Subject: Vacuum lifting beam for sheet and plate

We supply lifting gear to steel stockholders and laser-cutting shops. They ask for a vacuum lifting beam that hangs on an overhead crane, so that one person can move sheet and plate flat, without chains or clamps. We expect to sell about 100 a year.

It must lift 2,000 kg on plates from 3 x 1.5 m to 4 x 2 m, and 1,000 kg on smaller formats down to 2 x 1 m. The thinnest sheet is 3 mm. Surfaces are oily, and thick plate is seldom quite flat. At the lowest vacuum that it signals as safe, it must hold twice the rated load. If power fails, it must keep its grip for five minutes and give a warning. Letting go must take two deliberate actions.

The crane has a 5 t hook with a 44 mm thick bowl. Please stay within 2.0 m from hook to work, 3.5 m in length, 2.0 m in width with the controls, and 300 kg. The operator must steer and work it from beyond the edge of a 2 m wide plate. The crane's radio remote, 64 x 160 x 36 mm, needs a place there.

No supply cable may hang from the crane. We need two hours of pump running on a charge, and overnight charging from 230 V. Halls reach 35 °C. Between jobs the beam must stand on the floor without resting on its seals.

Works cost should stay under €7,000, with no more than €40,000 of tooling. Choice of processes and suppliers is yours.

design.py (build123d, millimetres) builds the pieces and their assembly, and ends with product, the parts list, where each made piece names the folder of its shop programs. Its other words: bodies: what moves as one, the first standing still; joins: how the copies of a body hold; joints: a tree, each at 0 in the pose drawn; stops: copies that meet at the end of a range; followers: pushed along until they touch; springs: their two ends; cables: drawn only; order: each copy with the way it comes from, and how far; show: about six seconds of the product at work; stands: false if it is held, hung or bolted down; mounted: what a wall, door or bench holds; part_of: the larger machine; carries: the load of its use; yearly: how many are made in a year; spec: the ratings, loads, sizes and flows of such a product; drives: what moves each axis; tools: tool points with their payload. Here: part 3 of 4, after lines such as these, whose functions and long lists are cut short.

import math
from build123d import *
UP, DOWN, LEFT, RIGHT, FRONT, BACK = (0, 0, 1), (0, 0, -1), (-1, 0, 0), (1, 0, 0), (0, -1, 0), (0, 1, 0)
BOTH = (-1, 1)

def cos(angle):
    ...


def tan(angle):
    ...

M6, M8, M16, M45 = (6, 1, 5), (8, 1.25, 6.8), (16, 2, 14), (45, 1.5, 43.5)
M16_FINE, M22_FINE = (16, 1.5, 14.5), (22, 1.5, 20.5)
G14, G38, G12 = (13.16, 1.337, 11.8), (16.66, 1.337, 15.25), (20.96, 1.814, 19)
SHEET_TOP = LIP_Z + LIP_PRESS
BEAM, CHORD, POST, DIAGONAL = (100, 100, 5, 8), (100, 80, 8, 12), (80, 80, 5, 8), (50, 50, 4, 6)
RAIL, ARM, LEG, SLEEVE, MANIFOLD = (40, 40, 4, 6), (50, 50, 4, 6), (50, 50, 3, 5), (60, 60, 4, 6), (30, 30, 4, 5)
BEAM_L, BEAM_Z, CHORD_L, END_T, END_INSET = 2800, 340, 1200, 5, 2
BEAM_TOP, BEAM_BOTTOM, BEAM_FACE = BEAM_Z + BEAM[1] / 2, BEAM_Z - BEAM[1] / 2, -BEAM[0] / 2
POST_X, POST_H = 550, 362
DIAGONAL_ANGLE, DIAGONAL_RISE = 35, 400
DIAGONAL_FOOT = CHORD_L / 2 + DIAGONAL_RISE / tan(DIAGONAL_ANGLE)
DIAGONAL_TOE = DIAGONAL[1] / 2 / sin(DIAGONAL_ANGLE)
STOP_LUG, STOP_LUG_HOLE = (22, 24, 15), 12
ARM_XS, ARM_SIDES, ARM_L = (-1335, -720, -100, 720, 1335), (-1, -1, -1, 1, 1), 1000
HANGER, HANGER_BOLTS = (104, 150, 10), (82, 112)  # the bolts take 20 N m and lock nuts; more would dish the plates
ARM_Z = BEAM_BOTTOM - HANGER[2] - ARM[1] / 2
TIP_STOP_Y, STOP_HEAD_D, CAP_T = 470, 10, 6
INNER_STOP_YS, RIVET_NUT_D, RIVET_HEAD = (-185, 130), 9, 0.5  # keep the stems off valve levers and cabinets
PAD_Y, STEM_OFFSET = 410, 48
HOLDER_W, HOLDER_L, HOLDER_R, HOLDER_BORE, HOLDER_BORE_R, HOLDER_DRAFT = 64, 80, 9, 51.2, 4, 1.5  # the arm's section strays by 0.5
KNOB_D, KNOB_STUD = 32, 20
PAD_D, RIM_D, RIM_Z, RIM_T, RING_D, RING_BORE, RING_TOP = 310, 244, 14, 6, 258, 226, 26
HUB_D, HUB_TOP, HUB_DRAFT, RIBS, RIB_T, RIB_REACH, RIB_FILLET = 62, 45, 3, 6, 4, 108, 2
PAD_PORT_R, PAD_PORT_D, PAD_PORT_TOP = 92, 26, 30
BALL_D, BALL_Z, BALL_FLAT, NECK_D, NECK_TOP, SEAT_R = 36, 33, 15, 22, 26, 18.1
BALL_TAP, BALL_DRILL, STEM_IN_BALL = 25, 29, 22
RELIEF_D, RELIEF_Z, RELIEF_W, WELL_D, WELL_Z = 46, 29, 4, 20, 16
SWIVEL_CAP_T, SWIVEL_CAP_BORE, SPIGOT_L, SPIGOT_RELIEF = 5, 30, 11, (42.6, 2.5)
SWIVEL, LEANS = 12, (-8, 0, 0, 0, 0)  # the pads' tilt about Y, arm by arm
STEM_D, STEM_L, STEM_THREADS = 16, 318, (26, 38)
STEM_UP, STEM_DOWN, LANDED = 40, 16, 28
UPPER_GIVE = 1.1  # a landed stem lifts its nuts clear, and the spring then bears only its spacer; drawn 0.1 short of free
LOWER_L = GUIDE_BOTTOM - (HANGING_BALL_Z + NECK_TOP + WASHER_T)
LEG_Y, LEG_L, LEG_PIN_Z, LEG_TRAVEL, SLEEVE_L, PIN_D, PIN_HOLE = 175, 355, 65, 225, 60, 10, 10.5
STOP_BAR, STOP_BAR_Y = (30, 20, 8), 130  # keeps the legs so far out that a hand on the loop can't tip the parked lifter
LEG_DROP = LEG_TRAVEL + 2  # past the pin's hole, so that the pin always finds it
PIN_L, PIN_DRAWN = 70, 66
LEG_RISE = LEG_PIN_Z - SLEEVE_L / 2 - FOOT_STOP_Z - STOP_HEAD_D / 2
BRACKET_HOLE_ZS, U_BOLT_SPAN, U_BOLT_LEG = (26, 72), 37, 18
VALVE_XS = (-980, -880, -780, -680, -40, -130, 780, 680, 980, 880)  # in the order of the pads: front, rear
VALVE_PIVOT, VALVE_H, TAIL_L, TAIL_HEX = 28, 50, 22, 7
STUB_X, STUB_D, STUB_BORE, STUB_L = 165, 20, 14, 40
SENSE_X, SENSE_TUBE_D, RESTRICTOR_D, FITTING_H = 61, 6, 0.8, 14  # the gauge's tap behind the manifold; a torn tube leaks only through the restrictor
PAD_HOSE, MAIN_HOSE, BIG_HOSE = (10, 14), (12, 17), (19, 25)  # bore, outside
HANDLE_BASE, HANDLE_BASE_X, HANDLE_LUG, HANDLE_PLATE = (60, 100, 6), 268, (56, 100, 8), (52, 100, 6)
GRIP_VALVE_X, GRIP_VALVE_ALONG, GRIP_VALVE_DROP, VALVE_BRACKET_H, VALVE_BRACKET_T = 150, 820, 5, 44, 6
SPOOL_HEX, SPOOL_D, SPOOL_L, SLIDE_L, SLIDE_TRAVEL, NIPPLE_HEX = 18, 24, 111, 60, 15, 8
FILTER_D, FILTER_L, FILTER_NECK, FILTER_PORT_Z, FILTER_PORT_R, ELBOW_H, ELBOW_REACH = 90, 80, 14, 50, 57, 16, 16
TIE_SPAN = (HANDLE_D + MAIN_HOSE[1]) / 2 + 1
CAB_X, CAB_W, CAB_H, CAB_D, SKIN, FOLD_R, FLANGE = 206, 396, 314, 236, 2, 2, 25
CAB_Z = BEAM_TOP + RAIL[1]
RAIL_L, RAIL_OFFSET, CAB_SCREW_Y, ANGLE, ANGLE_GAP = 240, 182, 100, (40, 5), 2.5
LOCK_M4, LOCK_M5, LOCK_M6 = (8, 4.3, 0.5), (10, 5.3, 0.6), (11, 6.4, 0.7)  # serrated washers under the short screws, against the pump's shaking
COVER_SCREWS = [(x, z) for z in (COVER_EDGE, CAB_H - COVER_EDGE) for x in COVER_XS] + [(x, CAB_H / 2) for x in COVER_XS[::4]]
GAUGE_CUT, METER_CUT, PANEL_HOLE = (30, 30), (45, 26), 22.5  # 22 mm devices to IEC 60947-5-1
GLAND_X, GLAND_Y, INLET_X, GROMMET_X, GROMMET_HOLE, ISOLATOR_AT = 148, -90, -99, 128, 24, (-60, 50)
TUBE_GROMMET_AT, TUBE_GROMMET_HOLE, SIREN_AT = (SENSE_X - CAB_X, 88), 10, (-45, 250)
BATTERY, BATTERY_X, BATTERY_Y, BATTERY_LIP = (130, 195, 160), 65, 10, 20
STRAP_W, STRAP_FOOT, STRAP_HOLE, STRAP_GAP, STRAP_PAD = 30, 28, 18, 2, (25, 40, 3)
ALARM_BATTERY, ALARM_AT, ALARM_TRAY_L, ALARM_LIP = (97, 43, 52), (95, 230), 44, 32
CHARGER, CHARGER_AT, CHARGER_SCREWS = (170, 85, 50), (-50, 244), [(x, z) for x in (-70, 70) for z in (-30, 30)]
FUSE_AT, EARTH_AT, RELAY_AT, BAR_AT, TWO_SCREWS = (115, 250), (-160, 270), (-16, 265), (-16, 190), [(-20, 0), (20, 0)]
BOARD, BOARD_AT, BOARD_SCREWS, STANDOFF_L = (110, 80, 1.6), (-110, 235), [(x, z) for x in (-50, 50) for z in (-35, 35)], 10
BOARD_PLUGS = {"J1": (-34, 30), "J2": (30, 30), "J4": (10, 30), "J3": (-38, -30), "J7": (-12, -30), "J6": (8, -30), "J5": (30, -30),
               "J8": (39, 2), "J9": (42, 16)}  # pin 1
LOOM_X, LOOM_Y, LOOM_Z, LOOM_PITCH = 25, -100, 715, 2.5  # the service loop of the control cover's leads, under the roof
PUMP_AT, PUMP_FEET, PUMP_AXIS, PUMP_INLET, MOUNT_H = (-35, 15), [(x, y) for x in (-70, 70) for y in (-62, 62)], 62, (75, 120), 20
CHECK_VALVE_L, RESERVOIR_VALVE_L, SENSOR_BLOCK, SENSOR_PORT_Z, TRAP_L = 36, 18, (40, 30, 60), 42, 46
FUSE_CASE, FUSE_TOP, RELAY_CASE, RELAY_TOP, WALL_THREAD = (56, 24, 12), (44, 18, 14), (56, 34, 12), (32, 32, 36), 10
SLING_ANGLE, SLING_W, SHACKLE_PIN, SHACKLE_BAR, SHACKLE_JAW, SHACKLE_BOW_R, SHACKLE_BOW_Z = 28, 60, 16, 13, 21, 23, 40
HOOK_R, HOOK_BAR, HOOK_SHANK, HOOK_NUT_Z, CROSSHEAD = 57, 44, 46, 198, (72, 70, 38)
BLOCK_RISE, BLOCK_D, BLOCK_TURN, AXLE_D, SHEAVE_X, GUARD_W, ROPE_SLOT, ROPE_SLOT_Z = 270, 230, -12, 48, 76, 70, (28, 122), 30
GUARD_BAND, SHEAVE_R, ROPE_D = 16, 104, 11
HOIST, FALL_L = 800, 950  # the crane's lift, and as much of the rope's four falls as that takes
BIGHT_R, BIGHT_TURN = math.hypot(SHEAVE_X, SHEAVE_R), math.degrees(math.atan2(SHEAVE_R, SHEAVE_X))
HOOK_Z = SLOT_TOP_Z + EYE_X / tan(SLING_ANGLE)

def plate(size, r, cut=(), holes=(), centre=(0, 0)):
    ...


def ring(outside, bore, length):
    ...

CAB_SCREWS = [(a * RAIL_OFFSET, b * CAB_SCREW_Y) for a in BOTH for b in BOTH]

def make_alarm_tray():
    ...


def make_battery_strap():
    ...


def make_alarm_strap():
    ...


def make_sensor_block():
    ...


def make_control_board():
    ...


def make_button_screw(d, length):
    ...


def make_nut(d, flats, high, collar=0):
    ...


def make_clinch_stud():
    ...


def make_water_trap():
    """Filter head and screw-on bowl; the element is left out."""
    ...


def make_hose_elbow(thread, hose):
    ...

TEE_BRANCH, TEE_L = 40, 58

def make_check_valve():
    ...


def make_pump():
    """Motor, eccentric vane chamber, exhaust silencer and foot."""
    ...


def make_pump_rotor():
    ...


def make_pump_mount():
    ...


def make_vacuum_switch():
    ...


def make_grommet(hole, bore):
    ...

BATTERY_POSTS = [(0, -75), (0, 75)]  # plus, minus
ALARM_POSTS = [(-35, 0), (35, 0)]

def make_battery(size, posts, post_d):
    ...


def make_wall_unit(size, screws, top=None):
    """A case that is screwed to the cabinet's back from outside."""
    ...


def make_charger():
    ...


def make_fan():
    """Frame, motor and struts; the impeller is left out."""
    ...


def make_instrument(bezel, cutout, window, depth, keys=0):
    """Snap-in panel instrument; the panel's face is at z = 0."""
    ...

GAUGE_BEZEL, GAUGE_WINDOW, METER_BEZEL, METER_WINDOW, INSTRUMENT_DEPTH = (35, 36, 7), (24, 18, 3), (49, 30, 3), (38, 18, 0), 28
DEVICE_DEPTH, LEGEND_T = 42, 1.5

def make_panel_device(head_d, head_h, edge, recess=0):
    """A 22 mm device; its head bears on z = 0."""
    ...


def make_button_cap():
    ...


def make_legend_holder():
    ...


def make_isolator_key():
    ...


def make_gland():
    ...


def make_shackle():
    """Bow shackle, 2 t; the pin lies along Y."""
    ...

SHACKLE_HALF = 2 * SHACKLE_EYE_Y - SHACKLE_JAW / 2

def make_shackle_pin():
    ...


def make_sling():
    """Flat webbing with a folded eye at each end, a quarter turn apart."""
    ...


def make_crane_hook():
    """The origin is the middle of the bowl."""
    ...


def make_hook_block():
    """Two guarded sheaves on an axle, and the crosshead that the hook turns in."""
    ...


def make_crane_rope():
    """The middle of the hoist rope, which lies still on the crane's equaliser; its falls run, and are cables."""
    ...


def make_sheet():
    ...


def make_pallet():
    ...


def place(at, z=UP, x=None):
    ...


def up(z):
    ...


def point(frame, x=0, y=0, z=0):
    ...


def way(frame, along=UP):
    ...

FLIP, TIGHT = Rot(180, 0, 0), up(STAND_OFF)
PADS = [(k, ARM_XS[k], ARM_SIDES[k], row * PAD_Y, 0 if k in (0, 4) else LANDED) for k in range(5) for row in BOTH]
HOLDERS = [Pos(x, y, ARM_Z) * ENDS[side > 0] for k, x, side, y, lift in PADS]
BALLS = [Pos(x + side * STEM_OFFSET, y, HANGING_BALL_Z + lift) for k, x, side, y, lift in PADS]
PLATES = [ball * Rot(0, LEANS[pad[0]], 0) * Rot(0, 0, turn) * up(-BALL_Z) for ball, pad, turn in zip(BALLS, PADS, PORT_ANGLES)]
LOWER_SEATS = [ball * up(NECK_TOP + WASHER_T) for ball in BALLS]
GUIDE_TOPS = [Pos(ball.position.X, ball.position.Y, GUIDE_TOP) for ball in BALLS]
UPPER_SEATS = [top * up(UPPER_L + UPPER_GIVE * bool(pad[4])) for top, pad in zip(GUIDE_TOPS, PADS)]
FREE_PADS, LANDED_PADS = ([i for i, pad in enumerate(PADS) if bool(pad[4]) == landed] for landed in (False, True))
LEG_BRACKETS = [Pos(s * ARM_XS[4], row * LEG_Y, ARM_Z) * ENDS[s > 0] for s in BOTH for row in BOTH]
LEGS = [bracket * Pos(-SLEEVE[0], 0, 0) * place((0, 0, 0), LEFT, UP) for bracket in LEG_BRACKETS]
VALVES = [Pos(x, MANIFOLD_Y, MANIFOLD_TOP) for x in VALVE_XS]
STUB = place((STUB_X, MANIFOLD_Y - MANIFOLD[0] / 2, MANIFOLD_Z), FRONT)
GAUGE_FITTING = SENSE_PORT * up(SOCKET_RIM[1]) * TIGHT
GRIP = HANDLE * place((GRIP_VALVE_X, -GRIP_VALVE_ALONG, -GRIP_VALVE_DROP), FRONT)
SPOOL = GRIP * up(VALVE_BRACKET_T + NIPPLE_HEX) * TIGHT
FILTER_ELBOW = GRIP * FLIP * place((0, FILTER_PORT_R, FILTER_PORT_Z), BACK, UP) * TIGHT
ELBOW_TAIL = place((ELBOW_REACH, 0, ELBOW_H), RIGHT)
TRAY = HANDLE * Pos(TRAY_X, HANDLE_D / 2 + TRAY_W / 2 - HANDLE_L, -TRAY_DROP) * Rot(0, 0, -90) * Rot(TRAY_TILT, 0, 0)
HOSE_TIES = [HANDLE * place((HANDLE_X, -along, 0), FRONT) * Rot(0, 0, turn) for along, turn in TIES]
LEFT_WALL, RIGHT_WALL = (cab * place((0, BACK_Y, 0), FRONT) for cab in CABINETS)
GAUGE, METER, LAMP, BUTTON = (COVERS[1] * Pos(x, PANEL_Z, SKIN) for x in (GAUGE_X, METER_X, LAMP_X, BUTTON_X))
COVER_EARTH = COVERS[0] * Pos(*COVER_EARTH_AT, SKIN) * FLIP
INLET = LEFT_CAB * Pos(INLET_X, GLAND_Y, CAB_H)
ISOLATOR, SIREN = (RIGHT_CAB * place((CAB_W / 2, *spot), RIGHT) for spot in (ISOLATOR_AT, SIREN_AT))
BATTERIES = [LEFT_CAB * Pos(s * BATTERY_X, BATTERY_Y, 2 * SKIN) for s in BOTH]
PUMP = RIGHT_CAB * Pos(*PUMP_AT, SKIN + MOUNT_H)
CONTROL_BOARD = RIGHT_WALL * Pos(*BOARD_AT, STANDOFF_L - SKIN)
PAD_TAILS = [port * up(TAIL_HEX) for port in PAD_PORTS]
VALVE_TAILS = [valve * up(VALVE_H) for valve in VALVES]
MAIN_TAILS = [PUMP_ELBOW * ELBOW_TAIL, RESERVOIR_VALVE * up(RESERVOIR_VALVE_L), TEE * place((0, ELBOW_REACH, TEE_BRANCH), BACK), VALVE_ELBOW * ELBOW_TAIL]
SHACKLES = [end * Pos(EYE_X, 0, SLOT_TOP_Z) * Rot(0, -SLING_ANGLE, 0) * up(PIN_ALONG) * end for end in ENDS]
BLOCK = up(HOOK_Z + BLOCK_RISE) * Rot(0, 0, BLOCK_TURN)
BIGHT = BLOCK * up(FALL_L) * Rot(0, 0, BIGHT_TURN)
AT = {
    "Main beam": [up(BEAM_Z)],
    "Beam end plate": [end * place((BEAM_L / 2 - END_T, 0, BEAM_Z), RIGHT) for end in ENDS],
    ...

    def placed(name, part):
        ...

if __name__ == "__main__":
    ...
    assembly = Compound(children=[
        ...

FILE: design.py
        *placed("Battery strap", make_battery_strap()),  # Battery strap
        *placed("Lock washer M6", ring(*LOCK_M6)),  # Lock washer M6
        *placed("Screw M6", make_button_screw(6, 12)),  # Screw M6
        *placed("Earth stud", make_button_screw(6, 20)),  # Earth stud
        *placed("Earth nut", make_nut(6, 10, 5.2)),  # Earth nut
        *placed("Cover earth stud", make_clinch_stud()),  # Cover earth stud
        *placed("Charger", make_charger()),  # Charger
        *placed("Main fuse", make_wall_unit(FUSE_CASE, TWO_SCREWS, FUSE_TOP)),  # Main fuse
        *placed("Lock washer M4", ring(*LOCK_M4)),  # Lock washer M4
        *placed("Screw M4", make_button_screw(4, 10)),  # Screw M4
        *placed("Mains inlet", make_panel_device(34, 7, 1.5)),  # Mains inlet
        *placed("Panel nut", make_nut(22, 27, 6)),  # Panel nut
        *placed("Cable gland", make_gland()),  # Cable gland
        *placed("Gland nut", make_nut(16, 20, 5)),  # Gland nut
        *placed("Grommet", make_grommet(GROMMET_HOLE, MAIN_HOSE[1] + 1)),  # Grommet

        *placed("Tube grommet", make_grommet(TUBE_GROMMET_HOLE, SENSE_TUBE_D + 0.5)),  # Tube grommet
        *placed("Siren", make_panel_device(30, 7, 1.5, 12)),  # Siren
        *placed("Fan", make_fan()),  # Fan
        *placed("Fan screw", make_button_screw(4, 35)),  # Fan screw
        *placed("Fan nut", make_nut(4, 7, 3.2, 1.8)),  # Fan nut
        *placed("Pump mount", make_pump_mount()),  # Pump mount
        *placed("Pump", make_pump()),  # Pump
        *placed("Pump rotor", make_pump_rotor()),  # Pump rotor
        *placed("Check valve", make_check_valve()),  # Check valve
        *placed("Sensor block", make_sensor_block()),  # Sensor block
        *placed("Vacuum switch", make_vacuum_switch()),  # Vacuum switch
        *placed("Water trap", make_water_trap()),  # Water trap
        *placed("Pump elbow", make_hose_elbow(G38, MAIN_HOSE)),  # Pump elbow
        *placed("Control board", make_control_board()),  # Control board
        *placed("Standoff", ring(4.2, 3, STANDOFF_L)),  # Standoff
        *placed("Screw M3", make_button_screw(3, 6)),  # Screw M3
        *placed("Pump relay", make_wall_unit(RELAY_CASE, TWO_SCREWS, RELAY_TOP)),  # Pump relay
        *placed("Control fuses", make_wall_unit(FUSE_CASE, TWO_SCREWS, FUSE_TOP)),  # Control fuses
        *placed("Minus bar", make_wall_unit(FUSE_CASE, TWO_SCREWS, FUSE_TOP)),  # Minus bar
        *placed("Alarm tray", make_alarm_tray()),  # Alarm tray
        *placed("Alarm battery", make_battery(ALARM_BATTERY, ALARM_POSTS, 5)),  # Alarm battery
        *placed("Alarm strap", make_alarm_strap()),  # Alarm strap
        *placed("Strap pad", plate(STRAP_PAD, 1)),  # Strap pad
        *placed("Isolator", make_panel_device(36, 14, 3, 14)),  # Isolator
        *placed("Isolator key", make_isolator_key()),  # Isolator key
        *placed("Vacuum gauge", make_instrument(GAUGE_BEZEL, GAUGE_CUT, GAUGE_WINDOW, INSTRUMENT_DEPTH, 3)),  # Vacuum gauge
        *placed("Gauge display", plate((*GAUGE_WINDOW[:2], 0.8), 1)),  # Gauge display
        *placed("Battery meter", make_instrument(METER_BEZEL, METER_CUT, METER_WINDOW, INSTRUMENT_DEPTH)),  # Battery meter
        *placed("Legend holder", make_legend_holder()),  # Legend holder
        *placed("Legend plate", plate((25, 12, 0.8), 0.5)),  # Legend plate
        *placed("Green lamp", make_panel_device(29, 13, 5)),  # Green lamp
        *placed("Power button", make_panel_device(29, 11, 1.5, 20)),  # Power button
        *placed("Button cap", make_button_cap()),  # Button cap
        *placed("Shackle", make_shackle()),  # Shackle
        *placed("Shackle pin", make_shackle_pin()),  # Shackle pin
        *placed("Sling", make_sling()),  # Sling
        *placed("Crane hook", make_crane_hook()),  # Crane hook
        *placed("Hook block", make_hook_block()),  # Hook block
        *placed("Crane rope", make_crane_rope()),  # Crane rope
        *placed("Sheet", make_sheet()),  # Sheet
        *placed("Pallet", make_pallet()),  # Pallet
    ])


# ---------------------------------------------------------------- the product
def every(name, start=0, stop=None):
    return [f"{name}-{k + 1}" for k in range(len(AT[name]))][start:stop]


def nth(name, k=0):
    return f"{name}-{k + 1}"


def thread(size, start, end, male=True):
    ends = [list(z) if isinstance(z, tuple) else [0, 0, z] for z in (start, end)]
    return {"male": male, "d": size[0], "pitch": size[1], "from": ends[0], "to": ends[1]}


def bought(name, material, finish, grams, *threads):
    return {"bought": name, "material": material, "finish": finish, "grams": grams, **({"threads": list(threads)} if threads else {})}


def wall_threads(screws):
    return [thread((4, 0.7), (x, y, 0), (x, y, WALL_THREAD), False) for x, y in screws]


YELLOW, ZINC, BLACK, ROPE = "#f7c616 paint", "zinc steel", "black plastic", "blackened steel"
S235, S355, DC01 = "mild steel S235", "structural steel S355", "steel DC01"
MADE = [
    (S355, YELLOW, "Main beam, Beam end plate, Stop lug, Post, Top chord, Chord end plate, Diagonal, Lifting eye, Manifold bracket, Handle"),
    (S235, YELLOW, "Suction boss, Port boss, Cabinet rail, Cabinet angle, Bracket pad, Handle base, Handle lug, Arm sleeve, Leg sleeve, Leg, "
                   "Manifold, Manifold cap, Valve socket, Manifold stub, Handle plate, Valve bracket"),
    (DC01, YELLOW, "Tray, Tray lip, Battery shell, Pump shell, Cabinet side, Isolator side, Battery cover, Control cover, Battery tray, Alarm tray"),
    (DC01, ZINC, "Battery strap, Alarm strap"),
    (S355, ZINC, "Crossarm, Hanger plate, Clamp plate, Stop bar"),
    (S235, ZINC, "Lower spacer, Upper spacer"),
    ("steel C45", ZINC, "Stem, Swivel ball, Swivel cap"),
    ("spring steel", ZINC, "Lower spring, Lower spring landed, Upper spring, Upper spring landed"),
    ("aluminium A356", "aluminium", "Pad holder, Pad plate"),
    ("aluminium 6061-T6", "aluminium", "Sensor block"),
    ("rubber NBR", "#0a6cf0 rubber", "Pad seal, Pad seal landed"),
    ("FR4", "green plastic", "Control board"),
]
pieces = {name: {"folder": name.lower().replace(" ", "_"), "material": material, "finish": finish} for material, finish, names in MADE for name in names.split(", ")}
pieces["Stem"]["threads"] = [thread(M16, 0, STEM_THREADS[0]), thread(M16, STEM_L, STEM_L - STEM_THREADS[1])]
pieces["Swivel ball"]["threads"] = [thread(M16, NECK_TOP, NECK_TOP - BALL_TAP, False)]
pieces["Swivel cap"]["threads"] = [thread(M45, -SPIGOT_L, -SPIGOT_RELIEF[1])]
pieces["Pad plate"]["threads"] = [thread(M45, HUB_TOP, RELIEF_Z + RELIEF_W, False), thread(G14, (PAD_PORT_R, 0, PAD_PORT_TOP), (PAD_PORT_R, 0, RIM_Z), False)]

BALL_VALVE, SLIDE_VALVE = "ball valve R1/4 with 10 mm hose tail and lever that latches open and shut", "3/2 hand slide valve G1/2 with safety catch"
VANE_PUMP, RADIO = "oil-free vane vacuum pump with DC motor 12 V 240 W and thermal cut-out, 8 m3/h", "crane radio remote with its own cells, six keys and stop"
MAIN_SWITCH, PUSH_BUTTON = "battery isolator switch 12 V 100 A", "two-pole latching push button 22 mm, 12 V 5 A"
DIGITAL_GAUGE, LEGEND = "digital vacuum gauge with push-in port and two switch outputs 12 V 0.5 W", "legend holder for 22 mm devices"
BOW_SHACKLE, HOOK_BLOCK = "bow shackle 2 t with screw pin", "crane hook block 5 t"
pieces.update({
    "Hanger bolt": {"bought": "ISO4762 M10x140", "finish": "blackened steel"},
    "Handle bolt": {"bought": "ISO4762 M10x30", "finish": "blackened steel"},
    "Nut M10": {"bought": "ISO7040 M10", "finish": "blackened steel"},
    **{name: {"bought": size, "finish": ZINC} for name, size in {
        "Stop screw": "ISO4762 M6x14", "Bracket screw": "ISO4762 M6x16", "Cabinet screw": "ISO4762 M6x14", "Pressure screw": "ISO4762 M6x10", "Cover screw": "ISO7380 M5x8",
        "Screw M6": "ISO7380 M6x12", "Earth stud": "ISO7380 M6x20", "Screw M4": "ISO7380 M4x10", "Screw M3": "ISO7380 M3x6", "Fan screw": "ISO7380 M4x35",
        "Nut M6": "ISO7040 M6", "Stop nut": "ISO7040 M6", "Earth nut": "ISO4032 M6", "Fan nut": "ISO10511 M4", "Stem nut": "ISO4032 M16",
        "Washer M6": "ISO7089 M6", "Seat washer": "ISO7089 M16",
        "Clinch nut M5": "CLINCH M5", "Clinch nut M6": "CLINCH M6", "Standoff": "STANDOFF M3x10"}.items()},
    "Cover earth stud": {"bought": "STUD M6x12", "finish": YELLOW},  # its flush head is touched up; the thread stays bare
    "Centre buffer": {"bought": "FOOT 40x3", "finish": "black rubber"},
    "Rail washer": bought("large plain washer 6.6 x 22 x 2, DIN 440", "steel", ZINC, 5),
    **{f"Lock washer M{d}": bought(f"serrated lock washer M{d}, DIN 6798 A", "spring steel", ZINC, grams) for d, grams in ((4, 0.15), (5, 0.25), (6, 0.35))},  # drawn pressed flat
    "Lock pin": bought("slotted spring pin 4 x 22, DIN 1481", "spring steel", "blackened steel", 1.4),  # 4.5 across when free; drawn as fitted
    "Rivet nut": bought("small-head rivet nut M6, grip 3 to 5", "steel", ZINC, 4, thread(M6, -6, -14, False)),  # without its bulge
    "Weld nut": bought("weld nut M8 DIN 929", S235, YELLOW, 6, thread(M8, 0, 6.5, False)),
    "U bolt": bought("square U-bolt M6 for 30 mm tube", "steel", ZINC, 28, *[thread(M6, (0, s * U_BOLT_SPAN / 2, -U_BOLT_LEG), (0, s * U_BOLT_SPAN / 2, 4)) for s in BOTH]),
    "Arm cap": bought("ribbed tube plug 50 x 50 x 4", "LDPE", BLACK, 16),
    "Leg cap": bought("ribbed tube plug 50 x 50 x 3", "LDPE", BLACK, 16),
    "Leg pin": bought("ball detent pin 10 x 60 with ring", "steel", ZINC, 55),
    "Guide bush": bought("flanged bronze bush 16 D10 x 22 s7 x 30", "sintered bronze", "bronze", 42),
    "Star knob": bought("star knob 32 with steel screw M8x20, DIN 6336", "steel", BLACK, 24, thread(M8, 0, KNOB_STUD)),  # the grip is phenolic
    "Pad barb": bought("hose barb R1/4 x 10", "brass", "chrome", 24, thread(G14, 0, -10)),
    "Pump elbow": bought("hose elbow R3/8 x 12", "brass", "brass", 120, thread(G38, 0, -12)),
    "Gauge fitting": bought("push-in fitting R1/4 x 6 with 0.8 mm restrictor", "brass", "chrome", 18, thread(G14, 0, -10)),
    **{name: bought(f"worm-drive hose clip {size}", "stainless steel 304", "stainless steel", 12)
       for name, size in (("Pad hose clip", "10-16"), ("Main hose clip", "12-20"), ("Filter hose clip", "16-27"), ("Stub hose clip", "20-32"))},
    "Pad valve": bought(BALL_VALVE, "brass", "chrome", 95, thread(G14, 3, -8)),
    "Valve lever": bought(BALL_VALVE, "steel", BLACK, 22),
    "Reservoir tee": bought("tee R3/8 x G3/8 with 12 mm hose tail", "brass", "chrome", 130, thread(G38, 0, -11), thread(G38, TEE_L, TEE_L - 11, False)),
    "Reservoir valve": bought("membrane non-return valve R3/8 for vacuum, opens at 0.01 bar, with strainer and 12 mm hose tail", "brass", "chrome", 55, thread(G38, 0, -10)),
    "Water trap": bought("vacuum inlet filter and water trap 3/8 with bowl", "aluminium", "aluminium", 150, thread(G38, 0, -10), thread(G38, TRAP_L, TRAP_L - 13, False)),
    "Drain plug": bought("drain plug G3/8 with sealing ring", "brass", "brass", 40, thread(G38, 0, -11)),
    "Filter": bought("vacuum filter G1/2 with paper element", "steel", "black paint", 560,
                     thread(G12, 0, FILTER_NECK, False), thread(G12, (0, FILTER_PORT_R, FILTER_PORT_Z), (0, FILTER_PORT_R - 14, FILTER_PORT_Z), False)),
    "Nipple": bought("bulkhead nipple R1/2", "brass", "brass", 80, thread(G12, 0, -VALVE_BRACKET_T - 12), thread(G12, NIPPLE_HEX, NIPPLE_HEX + 12)),
    "Slide valve": bought(SLIDE_VALVE, "aluminium", "aluminium", 110, thread(G12, 0, 14, False), thread(G12, SPOOL_L, SPOOL_L - 14, False)),
    "Valve sleeve": bought(SLIDE_VALVE, "aluminium", "#0f8fb4 paint", 95),
    "Valve elbow": bought("hose elbow R1/2 x 12", "brass", "brass", 130, thread(G12, 0, -12)),
    "Filter elbow": bought("hose elbow R1/2 x 19", "brass", "chrome", 130, thread(G12, 0, -12)),
    "Cable tie": {**bought("cable tie 4.8 x 200", "PA6", BLACK, 1), "flexible": True},
    "Remote": bought(RADIO, "PA6", "#f2a83b plastic", 230),
    "Remote keys": bought(RADIO, "PA6", BLACK, 15),
    "Remote stop": bought(RADIO, "PA6", "#a82a26 plastic", 5),
    "Battery": bought("sealed lead-acid battery 12 V 33 Ah", "ABS", "dark grey plastic", 10000),
    "Alarm battery": bought("sealed lead-acid battery 12 V 1.3 Ah", "ABS", "dark grey plastic", 570),
    "Strap pad": bought("self-adhesive EPDM foam pad 25 x 40 x 3", "foam", "black rubber", 0.5),
    "Charger": bought("two-bank battery charger 230 V to 12 V 10 A and 0.3 A float, with fuses and thermal cut-out", "aluminium", "aluminium", 900, *wall_threads(CHARGER_SCREWS)),
    "Main fuse": bought("fuse holder with MIDI fuse 32 V 40 A", "PA6", BLACK, 60, *wall_threads(TWO_SCREWS)),
    "Pump relay": bought("power relay 12 V 80 A, coil 2 W", "PA6", BLACK, 110, *wall_threads(TWO_SCREWS)),
    "Control fuses": bought("twin fuse holder with blade fuses 32 V, 3 A and 1 A", "PA6", BLACK, 45, *wall_threads(TWO_SCREWS)),
    "Minus bar": bought("insulated terminal bar 100 A", "PA6", BLACK, 70, *wall_threads(TWO_SCREWS)),
    "Mains inlet": bought("capped mains inlet socket 22 mm, 230 V 10 A", "PA6", BLACK, 35, thread(M22_FINE, 0, -16)),
    "Panel nut": bought("panel lock nut M22x1.5", "PA6", BLACK, 3, thread(M22_FINE, 0, 6, False)),
    "Cable gland": bought("cable gland M16x1.5 for 10 mm cable", "PA6", BLACK, 9, thread(M16_FINE, 0, -8)),
    "Gland nut": bought("gland lock nut M16x1.5", "PA6", BLACK, 2, thread(M16_FINE, 0, 5, False)),
    "Grommet": bought("grommet 24 x 18", "rubber", "black rubber", 2),
    "Tube grommet": bought("grommet 10 x 6.5", "rubber", "black rubber", 0.5),
    "Siren": bought("panel siren 22 mm, 12 V 0.6 W, 100 dB", "PA6", BLACK, 30, thread(M22_FINE, 0, -16)),
    "Fan": bought("fan 92 x 25, 12 V 2 W", "PBT-GF30", BLACK, 95),
    "Pump mount": bought("rubber anti-vibration mount 20 x 20 with steel stud and bush M6", "steel", "black rubber", 22,
                         thread(M6, MOUNT_H, MOUNT_H + 14), thread(M6, 0, 11, False)),
    "Pump": bought(VANE_PUMP, "aluminium", "grey paint", 4900, thread(G12, (PUMP_INLET[0], 0, PUMP_INLET[1]), (PUMP_INLET[0], 0, PUMP_INLET[1] - 14), False)),
    "Pump rotor": bought(VANE_PUMP, "steel", "steel", 2600),
    "Check valve": bought("membrane non-return valve R1/2 for vacuum, opens at 0.01 bar", "brass", "brass", 170, thread(G12, 0, -11), thread(G12, CHECK_VALVE_L, CHECK_VALVE_L + 11)),
    "Vacuum switch": bought("diaphragm vacuum switch R1/4, opens at -0.80 bar and closes at -0.75, 12 V 2 A", "brass", "brass", 100, thread(G14, 0, -10)),
    "Isolator": bought(MAIN_SWITCH, "PA6", BLACK, 90, thread(M22_FINE, 0, -16)),
    "Isolator key": bought(MAIN_SWITCH, "PA6", BLACK, 12),
    "Vacuum gauge": bought(DIGITAL_GAUGE, "ABS", "#dcdcd6 plastic", 40),
    "Gauge display": bought(DIGITAL_GAUGE, "acrylic", "#56647a plastic", 1),
    "Battery meter": bought("battery meter 12 V 0.2 W", "ABS", BLACK, 25),
    "Legend holder": bought(LEGEND, "ABS", BLACK, 2),
    "Legend plate": bought(LEGEND, "ABS", "white plastic", 0.2),
    "Green lamp": bought("two-colour LED pilot lamp 22 mm, green and red, 12 V 0.25 W", "PC", "#2fe0b4 plastic", 20, thread(M22_FINE, 0, -16)),
    "Power button": bought(PUSH_BUTTON, "PA6", BLACK, 35, thread(M22_FINE, 0, -16)),
    "Button cap": bought(PUSH_BUTTON, "PC", "#a6d410 plastic", 3),
    "Shackle": bought(BOW_SHACKLE, "steel", ZINC, 240, thread(M16, (0, SHACKLE_JAW / 2, 0), (0, SHACKLE_HALF, 0), False)),
    "Shackle pin": bought(BOW_SHACKLE, "steel", "#e9b04a paint", 100, thread(M16, -2 * SHACKLE_HALF, -SHACKLE_HALF - 6)),
    "Sling": bought("polyester webbing sling 2 t, 60 x 1000", "fabric", "#1fa58e fabric", 420),
    "Crane hook": bought(HOOK_BLOCK, "steel", "#ee9416 paint", 6500),
    "Hook block": bought(HOOK_BLOCK, "steel", "#f5a812 paint", 18500),
    "Crane rope": bought("steel wire rope 11 mm, 6 x 36", "steel", ROPE, 200),
    "Sheet": {"bought": "stainless sheet 2440 x 1220 x 3", "material": "stainless steel 304", "finish": "#bcc2c0 paint", "prop": True},  # a protective film
    "Pallet": {"bought": "sheet pallet 2440 x 1220", "material": "pine", "finish": "pine", "prop": True},  # the top of a stack that carries the sheet
})


def put(copies, along=UP, travel=60):
    return {"put": [copies] if isinstance(copies, str) else copies, "from": list(along), "travel": travel}


def put_in(copies, *path):
    return {"put": [copies] if isinstance(copies, str) else copies, "path": [list(move) for move in path]}


def aside(name, first, *steps):
    return {"group": name, "steps": [{"put": [first] if isinstance(first, str) else first}, *steps]}


def from_ends(name, start=0, travel=40, sign=1):
    return [put(nth(name, start + k), (sign * s, 0, 0), travel) for k, s in enumerate(BOTH)]


def joined(kind, base, *names):
    return [[copy, base, kind] for name in names for copy in ([name] if name not in AT else every(name))]


def joint(name, kind, on, at, axis, span=None, **more):
    return {"name": name, "type": kind, "on": on, "moves": name, "at": list(at), "axis": list(axis), **({"range": span} if span else {}), **more}


def stop(name, at, first, second):
    return {"joint": name, "at": at, "between": [first, second]}


LIFTED, OUT = {"hoist": -400}, (0, -300, 0)
ROWS = [f"{k + 1} {row}" for k in range(5) for row in ("front", "rear")]
bodies = {"bay": ["Pallet-1", "Crane rope-1"], "hoist": ["Hook block-1"], "slew": ["Crane hook-1"], "sheet": ["Sheet-1"],
          "slide valve": ["Valve sleeve-1"], "isolator": ["Isolator key-1"], "pump": ["Pump rotor-1"]}
joints = [
    # The hook block hangs in the four falls of the crane's rope, which the crane winds in and holds with its brake
    joint("hoist", "cord", "bay", point(BIGHT, z=BIGHT_R), DOWN, [-HOIST, 0]),
    joint("slew", "hinge", "hoist", (0, 0, HOOK_Z + 180), UP, after=LIFTED),
    # Slings and shackles are loose links, taut under the lifter's weight; they swing as one with the frame
    {**joint("swing", "hinge", "slew", (0, 0, HOOK_Z - HOOK_R * cos(SLING_ANGLE)), RIGHT, [-8, 8], slack=True, after=LIFTED), "moves": "frame"},
    joint("slide valve", "slide", "frame", point(SPOOL, z=SPOOL_L / 2), way(SPOOL), [0, SLIDE_TRAVEL], holds_by=["Valve sleeve-1", "Slide valve-1"]),
    joint("isolator", "hinge", "frame", point(ISOLATOR, z=8), RIGHT, [0, 90], holds_by=["Isolator key-1", "Isolator-1"]),
    joint("pump", "hinge", "frame", point(PUMP, z=PUMP_AXIS), RIGHT),
]
stops = [stop("slide valve", at, "Valve sleeve-1", "Slide valve-1") for at in (0, SLIDE_TRAVEL)]
springs, followers = [], []

# Frame: MIG welds, airtight round the reservoir. Every weldment is coated before anything is screwed or pressed into it
joins = [*joined("weld", "Main beam-1", "Beam end plate", "Post", "Diagonal", "Port boss", "Cabinet rail", "Bracket pad", "Handle base"),
         *joined("weld", "Top chord-1", "Chord end plate", "Post", "Lifting eye", "Suction boss", "Cabinet angle"),
         *[[nth(a, k), nth(b, k), "weld"] for a, b in (("Stop lug", "Beam end plate"), ("Diagonal", "Chord end plate"), ("Handle lug", "Handle base")) for k in (0, 1)]]
order = [{"put": ["Main beam-1"]}, *from_ends("Beam end plate"), *from_ends("Stop lug"), put("Port boss-1", DOWN), put(every("Post")), put(every("Cabinet rail")),
         put(every("Bracket pad") + every("Handle base"), FRONT), put(every("Handle lug"), FRONT),
         aside("chord", "Top chord-1", *from_ends("Chord end plate"), put(every("Lifting eye")), put(["Suction boss-1"] + every("Cabinet angle"), DOWN)),
         put("@chord"), *from_ends("Diagonal"), put(every("Stop screw", 20, 22)), put(["Drain plug-1", "Reservoir tee-1"], DOWN, 30),
         put("Reservoir valve-1", DOWN, 30), put("Main hose clip-2", DOWN, 30), put("Main hose clip-3", FRONT, 30)]

# Crossarms: four bolts clamp each to the beam, between two things that stop it
END_STOP, ABOVE_TOE = BEAM_L / 2 + STOP_LUG_HOLE - STOP_HEAD_D / 2, DIAGONAL_FOOT + DIAGONAL_TOE
UNDER_HEEL, POST_FACE = DIAGONAL_FOOT - DIAGONAL_TOE - HANGER[2] / tan(DIAGONAL_ANGLE), POST_X + POST[0] / 2
ARM_BAYS = [((-END_STOP, "Stop screw-21"), (-ABOVE_TOE, "Diagonal-1")), ((-UNDER_HEEL, "Diagonal-1"), (-POST_FACE, "Post-1")),
            ((HANDLE_BASE[0] / 2 - HANDLE_BASE_X, "Handle base-1"), (RAIL_OFFSET - CAB_X - RAIL[0] / 2, "Cabinet rail-2")),
            ((POST_FACE, "Post-2"), (UNDER_HEEL, "Diagonal-2")), ((ABOVE_TOE, "Diagonal-2"), (END_STOP, "Stop screw-22"))]
BRACKET_IN, BRACKET_OUT = LEG_Y - SLEEVE_L / 2 - STOP_BAR_Y - STOP_BAR[1] / 2, PAD_Y - HOLDER_L / 2 - SLEEVE_L / 2 - LEG_Y
for k, (x, bay) in enumerate(zip(ARM_XS, ARM_BAYS)):
    arm, bolts, nuts = f"arm {k + 1}", every("Hanger bolt", 4 * k, 4 * k + 4), every("Nut M10", 4 * k, 4 * k + 4)
    bars = every("Stop bar", k // 2, k // 2 + 2) if k in (0, 4) else []
    inner_stops, rivets = (every("Stop screw", 8 + 2 * k, 10 + 2 * k), every("Rivet nut", 2 * k - 2, 2 * k)) if 0 < k < 4 else ([], [])
    bodies[arm] = [nth("Crossarm", k), nth("Hanger plate", k), nth("Clamp plate", k), *bars, *bolts, *nuts, *inner_stops, *rivets,
                   *[copy for name in ("Arm cap", "Stop screw", "Stop nut") for copy in every(name, 2 * k, 2 * k + 2)]]
    span = [round(edge - s * HANGER[0] / 2 - x, 2) for s, (edge, _) in zip(BOTH, bay)]
    room = {f"holder {row}": -PAD_D / 2 for row in ROWS[2 * k:2 * k + 2] if k in (1, 3)}  # its pads then pass the end pads
    joints.append(joint(arm, "slide", "frame", (x, 0, BEAM_Z), RIGHT, span, holds_by=[nth("Clamp plate", k), "Main beam-1"], after={**LIFTED, **room}))
    stops += [stop(arm, at, nth("Clamp plate", k), other) for at, (_, other) in zip(span, bay)]
    joins += joined("weld", nth("Crossarm", k), nth("Hanger plate", k), *bars) + joined("crimp", nth("Crossarm", k), *rivets)
    joins += joined("press", nth("Crossarm", k), *every("Arm cap", 2 * k, 2 * k + 2))
    heads, tails = (DOWN, UP) if k == 2 else (UP, DOWN)
    order += [aside(arm, nth("Crossarm", k), put([nth("Hanger plate", k), *bars]), *[put(copies, DOWN) for copies in (rivets, inner_stops) if copies]), put("@" + arm, DOWN),
              put(nth("Clamp plate", k)), put(bolts, heads, 150), put(nuts, tails)]

# Parking legs: two brackets clamped on each end arm, a leg pinned in each between two stop screws. A pad is moved out before its leg is lowered
for k, leg_at in enumerate(LEGS):
    bracket, leg, pin = (f"{part} {k + 1}" for part in ("leg bracket", "leg", "leg pin"))
    end, outward = 0 if k < 2 else 4, (0, BOTH[k % 2], 0)
    bodies[bracket] = [nth("Arm sleeve", k), nth("Leg sleeve", k), nth("Weld nut", k), nth("Star knob", 10 + k)]
    bodies[leg] = [nth("Leg", k), nth("Leg cap", k), nth("Stop screw", 16 + k), nth("Stop screw", 22 + k), nth("Stop nut", 10 + k), nth("Stop nut", 14 + k)]
    bodies[pin] = [nth("Leg pin", k)]
    joints += [joint(bracket, "slide", f"arm {end + 1}", point(LEG_BRACKETS[k]), outward, [-BRACKET_IN, BRACKET_OUT],
                     holds_by=[nth("Star knob", 10 + k), nth("Crossarm", end)], after=LIFTED),
               joint(pin, "slide", bracket, point(leg_at), FRONT, [0, PIN_DRAWN], comes_out=True),
               joint(leg, "slide", bracket, point(leg_at), UP, [-LEG_DROP, LEG_RISE], holds_by=[nth("Leg pin", k), nth("Leg", k)], after={**LIFTED, pin: PIN_DRAWN})]
    stops += [stop(leg, -LEG_DROP, nth("Stop screw", 16 + k), nth("Leg sleeve", k)), stop(leg, LEG_RISE, nth("Stop screw", 22 + k), nth("Leg sleeve", k)),
              stop(bracket, -BRACKET_IN, nth("Arm sleeve", k), nth("Stop bar", k)), stop(bracket, BRACKET_OUT, nth("Arm sleeve", k), nth("Pad holder", FREE_PADS[k]))]
    joins += joined("weld", nth("Arm sleeve", k), nth("Leg sleeve", k), nth("Weld nut", k)) + joined("press", nth("Leg", k), nth("Leg cap", k))
    order += [aside(bracket, nth("Arm sleeve", k), put(nth("Leg sleeve", k), way(LEG_BRACKETS[k], LEFT)), put(nth("Weld nut", k), way(LEG_BRACKETS[k], RIGHT)),
                    put(nth("Leg", k), UP, 120), put(nth("Leg pin", k), FRONT, 80), put(nth("Stop screw", 16 + k), way(leg_at, FRONT)),
                    put_in(nth("Stop nut", 10 + k), way(leg_at, (0, 14, 0)), (0, 0, 60)), put(nth("Leg cap", k)),
                    put(nth("Stop screw", 22 + k), way(leg_at, DOWN)), put_in(nth("Stop nut", 14 + k), way(leg_at, (0, 0, 14)), (0, 0, -60))),
              put("@" + bracket, outward, 400), put(nth("Star knob", 10 + k), way(LEG_BRACKETS[k], RIGHT))]

# Pad units: holder on the arm, sprung stem in the holder, pad on the stem's ball; only its hose keeps a pad from turning on
for i, (k, x, side, y, lift) in enumerate(PADS):
    holder, stem, seat, pad, valve, outward = *(f"{part} {ROWS[i]}" for part in ("holder", "stem", "spring seat", "pad", "valve")), (0, BOTH[i % 2], 0)
    low_bush, top_bush, spacer, give = nth("Guide bush", i), nth("Guide bush", i + 10), nth("Upper spacer", i), UPPER_GIVE if lift else 0
    lower, upper, seal = (nth(f"{name} landed", LANDED_PADS.index(i)) if lift else nth(name, FREE_PADS.index(i)) for name in ("Lower spring", "Upper spring", "Pad seal"))
    bodies[holder] = [nth("Pad holder", i), low_bush, top_bush, nth("Star knob", i)]
    bodies[stem] = [nth(name, i) for name in ("Stem", "Swivel ball", "Lock pin", "Seat washer", "Lower spacer", "Stem nut")] + [lower, nth("Stem nut", i + 10)]
    bodies[seat] = [spacer, upper]
    bodies[pad] = [nth(name, i) for name in ("Pad plate", "Centre buffer", "Swivel cap", "Pad barb", "Pad hose clip")] + [seal]
    bodies[valve] = [nth("Valve lever", i)]
    inward = PAD_Y - HOLDER_L / 2 - abs(INNER_STOP_YS[i % 2]) - STOP_HEAD_D / 2 if lift else BRACKET_IN + BRACKET_OUT
    room = {} if lift else {f"leg bracket {FREE_PADS.index(i) + 1}": -BRACKET_IN}
    out, lean = TIP_STOP_Y - STOP_HEAD_D / 2 - PAD_Y - HOLDER_L / 2, LEANS[k]
    across = round(math.sqrt(SWIVEL ** 2 - lean ** 2))
    joints += [joint(holder, "slide", f"arm {k + 1}", (x, y, ARM_Z), outward, [-inward, out], holds_by=[nth("Star knob", i), nth("Crossarm", k)], after={**LIFTED, **room}),
               joint(stem, "slide", holder, point(HOLDERS[i], STEM_OFFSET), UP, [-STEM_DOWN - lift, STEM_UP - lift], holds_by="load", after=LIFTED),
               joint(seat, "slide", holder, point(UPPER_SEATS[i]), UP, [-STEM_DOWN - give, UPPER_GIVE - give]),
               joint(pad, "ball", stem, point(BALLS[i]), UP, {"tilt": [-SWIVEL - lean, SWIVEL - lean], "lean": [-across, across], "turn": [-180, 180]}, holds_by="load", after=LIFTED),
               joint(valve, "hinge", "frame", point(VALVES[i], z=VALVE_PIVOT), BACK, [0, 90] if lift else [-90, 0], holds_by=[nth("Valve lever", i), nth("Pad valve", i)])]
    followers.append({"joint": seat, "between": [spacer, nth("Stem nut", i)], "toward": 1})
    stops += [stop(holder, out, nth("Pad holder", i), nth("Stop screw", i)),
              stop(holder, -inward, nth("Pad holder", i), nth("Stop screw", 8 + i) if lift else nth("Arm sleeve", FREE_PADS.index(i))),
              stop(stem, STEM_UP - lift, nth("Lower spacer", i), low_bush), stop(seat, -STEM_DOWN - give, spacer, top_bush)]
    springs += [{"copy": lower, "from": [stem, point(LOWER_SEATS[i])], "to": [holder, point(LOWER_SEATS[i], z=LOWER_L - lift)]},
                {"copy": upper, "from": [holder, point(GUIDE_TOPS[i])], "to": [seat, point(UPPER_SEATS[i])]}]
    joins += [*joined("press", nth("Pad holder", i), low_bush, top_bush), [nth("Lock pin", i), nth("Stem", i), "press"], [nth("Centre buffer", i), nth("Pad plate", i), "glue"],
              [nth("Lower spacer", i), nth("Seat washer", i), "rests"], [spacer, upper, "rests"],
              [seal, nth("Pad plate", i), "snap"],  # stretched over the rim
              [nth("Pad hose clip", i), nth("Pad barb", i), "clamp"], [nth("Pad hose clip", i + 10), nth("Pad valve", i), "clamp"]]  # through the hose
    square = way(PLATES[i])
    order += [aside(holder, nth("Pad holder", i), put(low_bush, DOWN), put(top_bush)), put("@" + holder, outward, 150), put(nth("Star knob", i), (-side, 0, 0)),
              aside(stem, nth("Stem", i), put(nth("Swivel ball", i), DOWN), put(nth("Lock pin", i), FRONT, 30)),
              aside(pad, nth("Pad plate", i), put([seal, nth("Centre buffer", i)], way(PLATES[i], DOWN), 30), put("@" + stem),
                    put_in(nth("Swivel cap", i), way(PLATES[i], (0, 0, 28)), (0, 0, STEM_L)), put(nth("Pad barb", i), square), put(nth("Pad hose clip", i), square),
                    *[put(copy, UP, STEM_L) for copy in (nth("Seat washer", i), nth("Lower spacer", i), lower)]),
              put("@" + pad, DOWN, 220)]
joints.append(joint("sheet", "slide", "stem 3 front", (0, 0, SHEET_TOP), BACK, [0, 1300], loose=True))
order += [put(every("Upper spring") + every("Upper spring landed"), UP, 150), put(every("Upper spacer"), UP, 150),
          put(every("Stem nut", 0, 10)), put(every("Stem nut", 10)), put(every("Stop screw", 0, 10)),
          *[put_in(every("Stop nut", n, 10)[::2], (0, 0, -14), (0, 60 * s, 0)) for n, s in enumerate(BOTH)], put(every("Arm cap")[::2], FRONT), put(every("Arm cap")[1::2], BACK)]


def clinch_steps(k):
    cover = [put_in(nth("Clinch nut M5", 12 * k + n), (0, 10, 0), (-x / 2, 0, (CAB_H / 2 - z) / 2), OUT) for n, (x, z) in enumerate(COVER_SCREWS)]
    return cover + [put_in(every("Clinch nut M6", 4 * k + n, 4 * k + n + 2), (0, 0, 40), (-CAB_SCREWS[n][0] / 2, 0, 0), OUT) for n in (0, 2)]


# Cabinets: corners stitch-welded, equipped on the bench and slid in between rails and angles
SHELLS, SIDES = ["Battery shell-1", "Pump shell-1"], every("Cabinet side") + ["Isolator side-1"]
joins += [[side, SHELLS[k // 2], "weld"] for k, side in enumerate(SIDES)] + [["Battery tray-1", SHELLS[0], "weld"], ["Alarm tray-1", SHELLS[1], "weld"]]
joins += joined("snap", SHELLS[1], "Grommet", "Tube grommet")
joins += [[nut, SHELLS[k // 12] if k % 12 < 10 else SIDES[k // 12 * 2 + k % 2], "press"] for k, nut in enumerate(every("Clinch nut M5"))]
joins += [[nut, SHELLS[k // 4], "press"] for k, nut in enumerate(every("Clinch nut M6"))] + joined("press", SHELLS[1], "Standoff")
joins += joined("snap", "Control cover-1", "Vacuum gauge", "Battery meter") + joined("press", "Battery cover-1", "Cover earth stud")
joins += joined("glue", "Battery strap-1", *every("Strap pad", 0, 4)) + joined("glue", "Alarm strap-1", *every("Strap pad", 4, 7)) + joined("glue", "Alarm tray-1", *every("Strap pad", 7))

order += [
    aside("battery strap", "Battery strap-1", put(every("Strap pad", 0, 4), FRONT)), aside("alarm strap", "Alarm strap-1", put(every("Strap pad", 4, 7), BACK)),
    aside("battery cabinet", SHELLS[0], put("Battery tray-1"), *from_ends("Cabinet side"), *clinch_steps(0),
          put("Cable gland-1", DOWN), put_in("Gland nut-1", (0, 0, 40), OUT), put(["Charger-1", "Main fuse-1"], FRONT, 300),
          put(every("Lock washer M4", 0, 6), BACK), put(every("Screw M4", 0, 6) + ["Earth stud-1"], BACK),
          put("Earth nut-1", FRONT, 30), put("Nut M6-13", FRONT, 30), put_in("Battery-1", (0, 0, 30), OUT), put_in("Battery-2", (0, 0, 30), OUT), put_in("@battery strap", (0, 0, 30), OUT),
          put(every("Screw M6", 4, 6), DOWN), put_in(every("Nut M6", 8, 10), (0, 0, 40), OUT), put("Mains inlet-1"), put("Panel nut-1", DOWN, 50)),
    aside("pump unit", ["Pump-1", "Pump rotor-1"], put(every("Pump mount"), DOWN), put(every("Nut M6", 4, 8), UP, 14), put("Check valve-1"), put("Sensor block-1"),
          put("Vacuum switch-1", LEFT), put("Water trap-1", RIGHT), put("Pump elbow-1", RIGHT), put("Main hose clip-1", way(MAIN_TAILS[0]), 20)),
    aside("pump cabinet", SHELLS[1], put("Alarm tray-1", FRONT), put("Cabinet side-3", LEFT), put("Isolator side-1", RIGHT), *clinch_steps(1), put(every("Standoff"), BACK),
          put("Cable gland-2", DOWN), put_in("Gland nut-2", (0, 0, 40), OUT), put(["Grommet-1", "Tube grommet-1"], DOWN),
          put_in("Fan-1", (-10, 0, 0), (0, -30, 0), (-50, 0, 0), OUT), put(every("Fan screw") + ["Siren-1"], RIGHT), put(every("Fan nut") + ["Panel nut-5"], LEFT, 45),
          put(["Control board-1", "Pump relay-1", "Control fuses-1", "Minus bar-1"] + every("Strap pad", 7), FRONT, 300),
          put("Alarm battery-1", FRONT, 300), put("@alarm strap", FRONT, 300), put(every("Screw M3"), FRONT, 300),
          put(every("Lock washer M4", 6), BACK), put(every("Screw M4", 6) + every("Screw M6", 6), BACK), put(every("Nut M6", 10, 12), FRONT, 60),
          put_in("@pump unit", (0, 0, 30), OUT), put(every("Lock washer M6"), DOWN), put(every("Screw M6", 0, 4), DOWN), put(["Isolator-1", "Isolator key-1"], RIGHT), put("Panel nut-2", LEFT, 45)),
    put("@battery cabinet", FRONT, 260), put("@pump cabinet", FRONT, 260), put(every("Rail washer"), DOWN), put(every("Cabinet screw"), DOWN), put(every("Pressure screw")),
    aside("control panel", "Control cover-1", put(["Vacuum gauge-1", "Gauge display-1"], FRONT), put("Battery meter-1", FRONT),
          *[put([nth("Legend holder", k), nth("Legend plate", k)], FRONT) for k in (0, 1)],
          put("Green lamp-1", FRONT), put(["Power button-1", "Button cap-1"], FRONT), put(every("Panel nut", 2, 4), BACK)),
    aside("battery cover", "Battery cover-1", put("Cover earth stud-1", FRONT), put("Nut M6-14", BACK)),
    put("@control panel", FRONT), put("@battery cover", FRONT), put(every("Lock washer M5"), FRONT, 20), put(every("Cover screw"), FRONT, 20),
]

# Manifold, handle and rigging
joins += [*joined("weld", "Manifold-1", "Manifold cap", "Valve socket", "Manifold stub"), *joined("weld", "Handle-1", "Handle plate", "Valve bracket", "Tray"),
          ["Tray lip-1", "Tray-1", "weld"], ["Remote-1", "Tray-1", "rests"], ["Remote-1", "Tray lip-1", "rests"], *joined("tie", "Handle-1", "Cable tie"),
          # Each clip squeezes its hose onto the tail
          ["Stub hose clip-1", "Manifold stub-1", "clamp"], ["Filter hose clip-1", "Filter elbow-1", "clamp"],
          *[[clip, tail, "clamp"] for clip, tail in zip(every("Main hose clip"), ("Pump elbow-1", "Reservoir valve-1", "Reservoir tee-1", "Valve elbow-1"))]]
AHEAD = way(GRIP)
order += [
    put(every("Manifold bracket"), FRONT), put(every("Washer M6"), FRONT), put(every("Bracket screw"), FRONT),
    aside("manifold", "Manifold-1", *from_ends("Manifold cap"), put(every("Valve socket", 0, 10)), put("Valve socket-11", BACK), put("Manifold stub-1", FRONT),
          put("Stub hose clip-1", FRONT), put("Gauge fitting-1", BACK),
          *[put([nth("Pad valve", i), nth("Valve lever", i)]) for i in range(10)], put(every("Pad hose clip", 10))),
    put("@manifold", UP, 700), put(every("U bolt")), put(every("Nut M6", 0, 4), DOWN, 20),
    aside("handle", "Handle-1", *from_ends("Handle plate", sign=-1), put("Valve bracket-1", LEFT), put("Tray-1", way(TRAY, LEFT)), put("Tray lip-1", way(TRAY, LEFT), 120),
          put("Nipple-1", AHEAD), put("Filter-1", way(GRIP, DOWN)), put(["Slide valve-1", "Valve sleeve-1"], AHEAD, 30), put("Valve elbow-1", AHEAD, 30),
          put("Main hose clip-4", way(MAIN_TAILS[3]), 20), put("Filter elbow-1", way(FILTER_ELBOW)), put("Filter hose clip-1", way(GRIP, DOWN))),
    put_in("@handle", (0, -45, 0), (0, 0, 18), OUT), *[put(every("Handle bolt", 2 * k, 2 * k + 2), (s, 0, 0)) for k, s in enumerate(BOTH)],
    *[put(every("Nut M10", 20 + 2 * k, 22 + 2 * k), (-s, 0, 0), 25) for k, s in enumerate(BOTH)],
    {"put": every("Cable tie"), "in_place": "tied"}, put(["Remote-1", "Remote keys-1", "Remote stop-1"], way(TRAY)),
    *[put(nth("Shackle", k), way(SHACKLES[k]), 80) for k in (0, 1)], put(every("Shackle pin"), FRONT),
    put(["Hook block-1", "Crane hook-1"]), put("Crane rope-1"), {"put": every("Sling"), "in_place": "threaded"},
    put("Sheet-1", BACK, 1300), put("Pallet-1", BACK, 1300),
]


def line(d, finish, *through):
    return {"d": d, "finish": finish, "through": [list(p) for p in through]}


def via(x, y, z, along, body="frame"):
    return [body, [x, y, z], list(along)]


def leave(frame, body="frame"):
    return [body, point(frame), way(frame)]


def enter(frame, body="frame"):
    return [body, point(frame), way(frame, DOWN)]


def pad_hose(i):
    """Arches from the valve to the pad; the rear ones pass over the beam."""
    k, arm_x, side, y, lift = PADS[i]
    x, tail = VALVE_XS[i], PAD_TAILS[i] * up(TAIL_L)
    end_x, end_y, _ = point(tail)
    if y < 0 and not lift:
        route = [via(x + side * 25, -225, 445, (side * 0.7, -0.7, 0)), via(side * 1128, -330, 292, (side * 0.5, -0.35, -0.8)), via(side * 1235, -405, 215, (side * 0.75, -0.5, -0.4))]
    elif y < 0:
        route = {1: [via(-772, -275, 470, FRONT), via(-805, -510, 355, (-0.25, -0.6, -1)), via(-842, -505, 225, (-0.2, 0.6, -1))],
                 2: [via(-90, -250, 464, (-0.5, -1, 0)), via(-185, -420, 342, (-0.2, -0.6, -1))],
                 3: [via(750, -255, 472, (-0.3, -1, 0)), via(785, -372, 325, (0.5, -0.5, -0.8)), via(815, -525, 245, (0.15, -0.35, -1))]}[k]
    elif k == 2:  # turns aside first, to pass midway between cabinet and beam
        route = [via(-175, -172, 442, (-1, 0.4, 0)), via(-210, -110, 409, (0.2, 1, -0.2)), via(-230, 75, 408, (-0.4, 1, -0.2)), via(-380, 250, 290, (0, 1, -0.8))]
    else:
        over_x, slack_x = {0: (-985, -1130), 1: (-795, -1060), 3: (630, 470), 4: (985, 1130)}[k]
        route = [via(x + (over_x - x) * 0.4, -125, 470, (over_x - x, 90, 0)), via(over_x, 20, 414, ((over_x - x) / 250, 1, -0.4)),
                 via(slack_x, 250 if lift else 270, 290 if lift else 260, (0 if lift else side * 0.5, 1, -0.8))]
    return line(PAD_HOSE[1], HOSE, leave(VALVE_TAILS[i] * up(TAIL_L)), *route, enter(tail, f"pad {ROWS[i]}"))


def crane_rope(side):
    """Half of the hoist rope: from its middle down, round one sheave, and up toward the crane's drum."""
    x, y = side * SHEAVE_X, side * SHEAVE_R
    return line(ROPE_D, ROPE, leave(BIGHT * place((0, 0, BIGHT_R), (side, 0, 0)), "bay"), enter(BLOCK * Pos(x, y, FALL_L), "bay"), enter(BLOCK * Pos(x, y), "hoist"),
                leave(BLOCK * place((x, 0, -SHEAVE_R), (0, -side, 0)), "hoist"), leave(BLOCK * Pos(x, -y), "hoist"), leave(BLOCK * Pos(x, -y, FALL_L + BIGHT_R), "bay"))


def plug(name):
    return CONTROL_BOARD * Pos(*BOARD_PLUGS[name], BOARD[2])


def rear(device, x, depth=DEVICE_DEPTH):
    return device * Pos(x, 0, -depth) * FLIP


def lead(d, colour, start, end, *route):
    return line(d, f"{colour} plastic", leave(start), *route, enter(end))


HOSE = "#cdbdb8 plastic"
FUSE_IN, FUSE_OUT = (AT["Main fuse"][0] * Pos(s * 14, 0, FUSE_CASE[2] + FUSE_TOP[2]) for s in BOTH)
RELAY_IN, RELAY_OUT, COIL_PLUS, COIL_MINUS = (AT["Pump relay"][0] * Pos(x, y, RELAY_CASE[2] + RELAY_TOP[2]) for x, y in ((9, -9), (-9, -9), (-9, 9), (9, 9)))
MINUS = [AT["Minus bar"][0] * Pos(x, 0, FUSE_CASE[2] + FUSE_TOP[2]) for x in (-14, 0, 14)]
PLUS_POSTS, MINUS_POSTS = ([battery * Pos(*post, BATTERY[2] + 6) for battery in BATTERIES] for post in BATTERY_POSTS)
PUMP_PLUS, PUMP_MINUS = (PUMP * Pos(-60 + s * 10, 0, PUMP_AXIS + 60) for s in BOTH)
CHARGER_IN, CHARGER_OUT = ([AT["Charger"][0] * place((s * CHARGER[0] / 2, y, 30), (s, 0, 0)) for y in (-28, -14, 0)] for s in BOTH)
EARTH, CHARGER_EARTH = LEFT_WALL * Pos(*EARTH_AT, 18), AT["Charger"][0] * place((-CHARGER[0] / 2, 0, 30), LEFT)
CONTROL_IN, CONTROL_OUT, ALARM_IN, ALARM_OUT = (AT["Control fuses"][0] * Pos(x, y, FUSE_CASE[2] + FUSE_TOP[2]) for y in (4, -4) for x in (14, -14))
ALARM_PLUS, ALARM_MINUS = (AT["Alarm battery"][0] * Pos(*post, ALARM_BATTERY[2] + 6) for post in ALARM_POSTS)
LAMP_AT, BUTTON_AT = AT["Green lamp"][0], AT["Power button"][0]


def crossing(dy, outward=0):
    """One core of the cable that loops from cabinet to cabinet."""
    x, y = CAB_X - GLAND_X + outward, GLAND_Y + dy
    return [via(-x, y, CAB_Z + 120, DOWN), via(-x, y, CAB_Z - 26, DOWN), via(0, y, CAB_Z - 80 - outward, RIGHT), via(x, y, CAB_Z - 26, UP), via(x, y, CAB_Z + 14, UP)]


def cover_lead(n, d, colour, start, end, drop_x, *route):
    """Core n of the loom to the control cover. It lies in a loop, so that the cover comes 200 forward with its leads on."""
    x, y = LOOM_X + n * LOOM_PITCH, LOOM_Y + n * LOOM_PITCH
    return lead(d, colour, start, end, *route, via(x, -10, LOOM_Z, FRONT), via(LOOM_X + 70, y, LOOM_Z, RIGHT), via(drop_x, y + 20, 640, (0, 0.3, -1)))


# Air: pads -> ball valves -> manifold -> filter -> slide valve -> tee and reservoir -> non-return valve -> hose -> water trap -> sensor block -> check valve -> pump.
#   The gauge reads the manifold, so gauge, lamp and siren follow the vacuum that holds the load. The switch on the sensor block keeps the reservoir pumped down.
# Rails and circuits
#   230 V 1 A, only while charging: inlet -> charger (own fuse). The earth stud takes the inlet's core, and leads to charger and cover.
#   12 V 66 Ah: two batteries in parallel -> 40 A fuse -> 10 A charger, and cable -> isolator; return by the minus bar; all 6 mm2.
#   Pump, 20 A: isolator -> 80 A relay -> pump -> minus bar, 4 mm2. The isolator cuts it; the non-return valves keep the vacuum.
#   Control, 12 V 0.5 A: isolator -> 3 A fuse -> first pole of the power button -> board J1. The button drops the relay.
#   Alarm, 12 V 1.3 Ah: alarm battery -> 1 A fuse -> second pole -> board J2; it keeps gauge, red light and siren alive when power fails.
#     The charger's second bank floats it at 13.7 V through the cable's third core, ahead of both switches.
#     Opening the isolator with the button on tests siren, red light and alarm battery together.
#   Board: J3 gauge, J4 relay coil, J5 vacuum switch (pump demand), J6 lamp, J7 battery meter, J8 siren, J9 fan.
#     Each has a plug of its own series or pin count; only J4 and J9, which are wired alike, share one.
#   Signals: dark while the pads are vented; red and siren from -0.1 to -0.72 bar, or without power; green beyond -0.72 bar, where ten pads hold twice the rating.
cables = [
    *[pad_hose(i) for i in range(10)],
    line(BIG_HOSE[1], HOSE, leave(STUB * up(STUB_L)), via(158, -560, 284, FRONT), enter(FILTER_ELBOW * ELBOW_TAIL * up(TAIL_L))),
    line(MAIN_HOSE[1], HOSE, leave(MAIN_TAILS[3] * up(TAIL_L)), via(244, -965, 340, (0.05, 1, -0.15)), enter(HOSE_TIES[0] * Pos(TIE_SPAN, 0)), via(241, -520, 360, BACK),
         enter(HOSE_TIES[1] * Pos(TIE_SPAN, 0)), via(282, -275, 425, (0.45, 0.6, 0.65)), via(335, -200, 506, (0.4, 0.4, 0.8)), via(410, -145, 620, (0.5, 0.4, 0.75)), enter(MAIN_TAILS[2] * up(TAIL_L))),
    line(MAIN_HOSE[1], HOSE, leave(MAIN_TAILS[1] * up(TAIL_L)), via(492, -62, 460, (0, -0.2, -1)), via(410, -88, 362, LEFT), via(CAB_X + GROMMET_X, GLAND_Y, CAB_Z - 6, UP),
         via(CAB_X + GROMMET_X, GLAND_Y, CAB_Z + 30, UP), via(333, -58, 555, (0, 0.5, 1)), enter(MAIN_TAILS[0] * up(TAIL_L))),
    lead(SENSE_TUBE_D, "black", GAUGE_FITTING * up(FITTING_H), rear(GAUGE, 7, INSTRUMENT_DEPTH), via(SENSE_X, -50, BEAM_BOTTOM - 8, BACK), via(SENSE_X, 45, BEAM_BOTTOM - 8, BACK),
         *[via(SENSE_X, TUBE_GROMMET_AT[1], z, UP) for z in (BEAM_Z, CAB_Z - 6, CAB_Z + 100)], via(35, 0, 660, (0, -1, 0.3)), via(90, -70, 680, RIGHT), via(150, -25, 625, DOWN)),
    lead(2.5, "brown", rear(INLET, 5), CHARGER_IN[0], via(-365, 30, 645, BACK)), lead(2.5, "blue", rear(INLET, 0), CHARGER_IN[1], via(-368, 30, 660, BACK)),
    lead(2.5, "green", rear(INLET, -5), EARTH), lead(2.5, "green", CHARGER_EARTH, EARTH, via(-372, 62, 688, UP)),
    lead(2.5, "green", COVER_EARTH * up(12), EARTH, via(-382, -65, 610, DOWN), via(-382, -40, 540, BACK), via(-382, -15, 610, UP), via(-378, 30, 710, BACK)),
    lead(4.8, "red", PLUS_POSTS[0], PLUS_POSTS[1], via(-CAB_X, -65, 635, RIGHT)), lead(4.8, "black", MINUS_POSTS[0], MINUS_POSTS[1], via(-CAB_X, 55, 622, RIGHT)),
    lead(4.8, "red", PLUS_POSTS[1], FUSE_IN), lead(4.8, "red", CHARGER_OUT[1], FUSE_OUT, via(-120, 45, 660, RIGHT)), lead(4.8, "black", CHARGER_OUT[0], MINUS_POSTS[1]),
    lead(4.8, "black", FUSE_OUT, rear(ISOLATOR, -5), *crossing(-2.4), via(110, -85, 472, RIGHT), via(300, -65, 478, RIGHT)),
    lead(4.8, "black", MINUS_POSTS[1], MINUS[0], via(-85, 0, 630, (0.4, -1, 0)), *crossing(2.4), via(45, -50, 560, (0, 0.5, 1)), via(110, 50, 602, (1, 0.2, 0))),
    lead(2, "black", CHARGER_OUT[2], ALARM_OUT, via(-95, 40, 675, (0.5, -1, -0.3)), *crossing(0, 3.3), via(52, -45, 565, (0, 0.5, 1)), via(125, 35, 632, (1, 0.3, 0.3))),
    lead(4, "red", rear(ISOLATOR, 5), RELAY_IN, via(310, -55, 530, UP), via(250, -30, 690, (-1, 0.6, 0))),
    lead(4, "red", RELAY_OUT, PUMP_PLUS, via(125, 45, 660, (-1, -0.3, -0.8))), lead(4, "black", PUMP_MINUS, MINUS[1]),
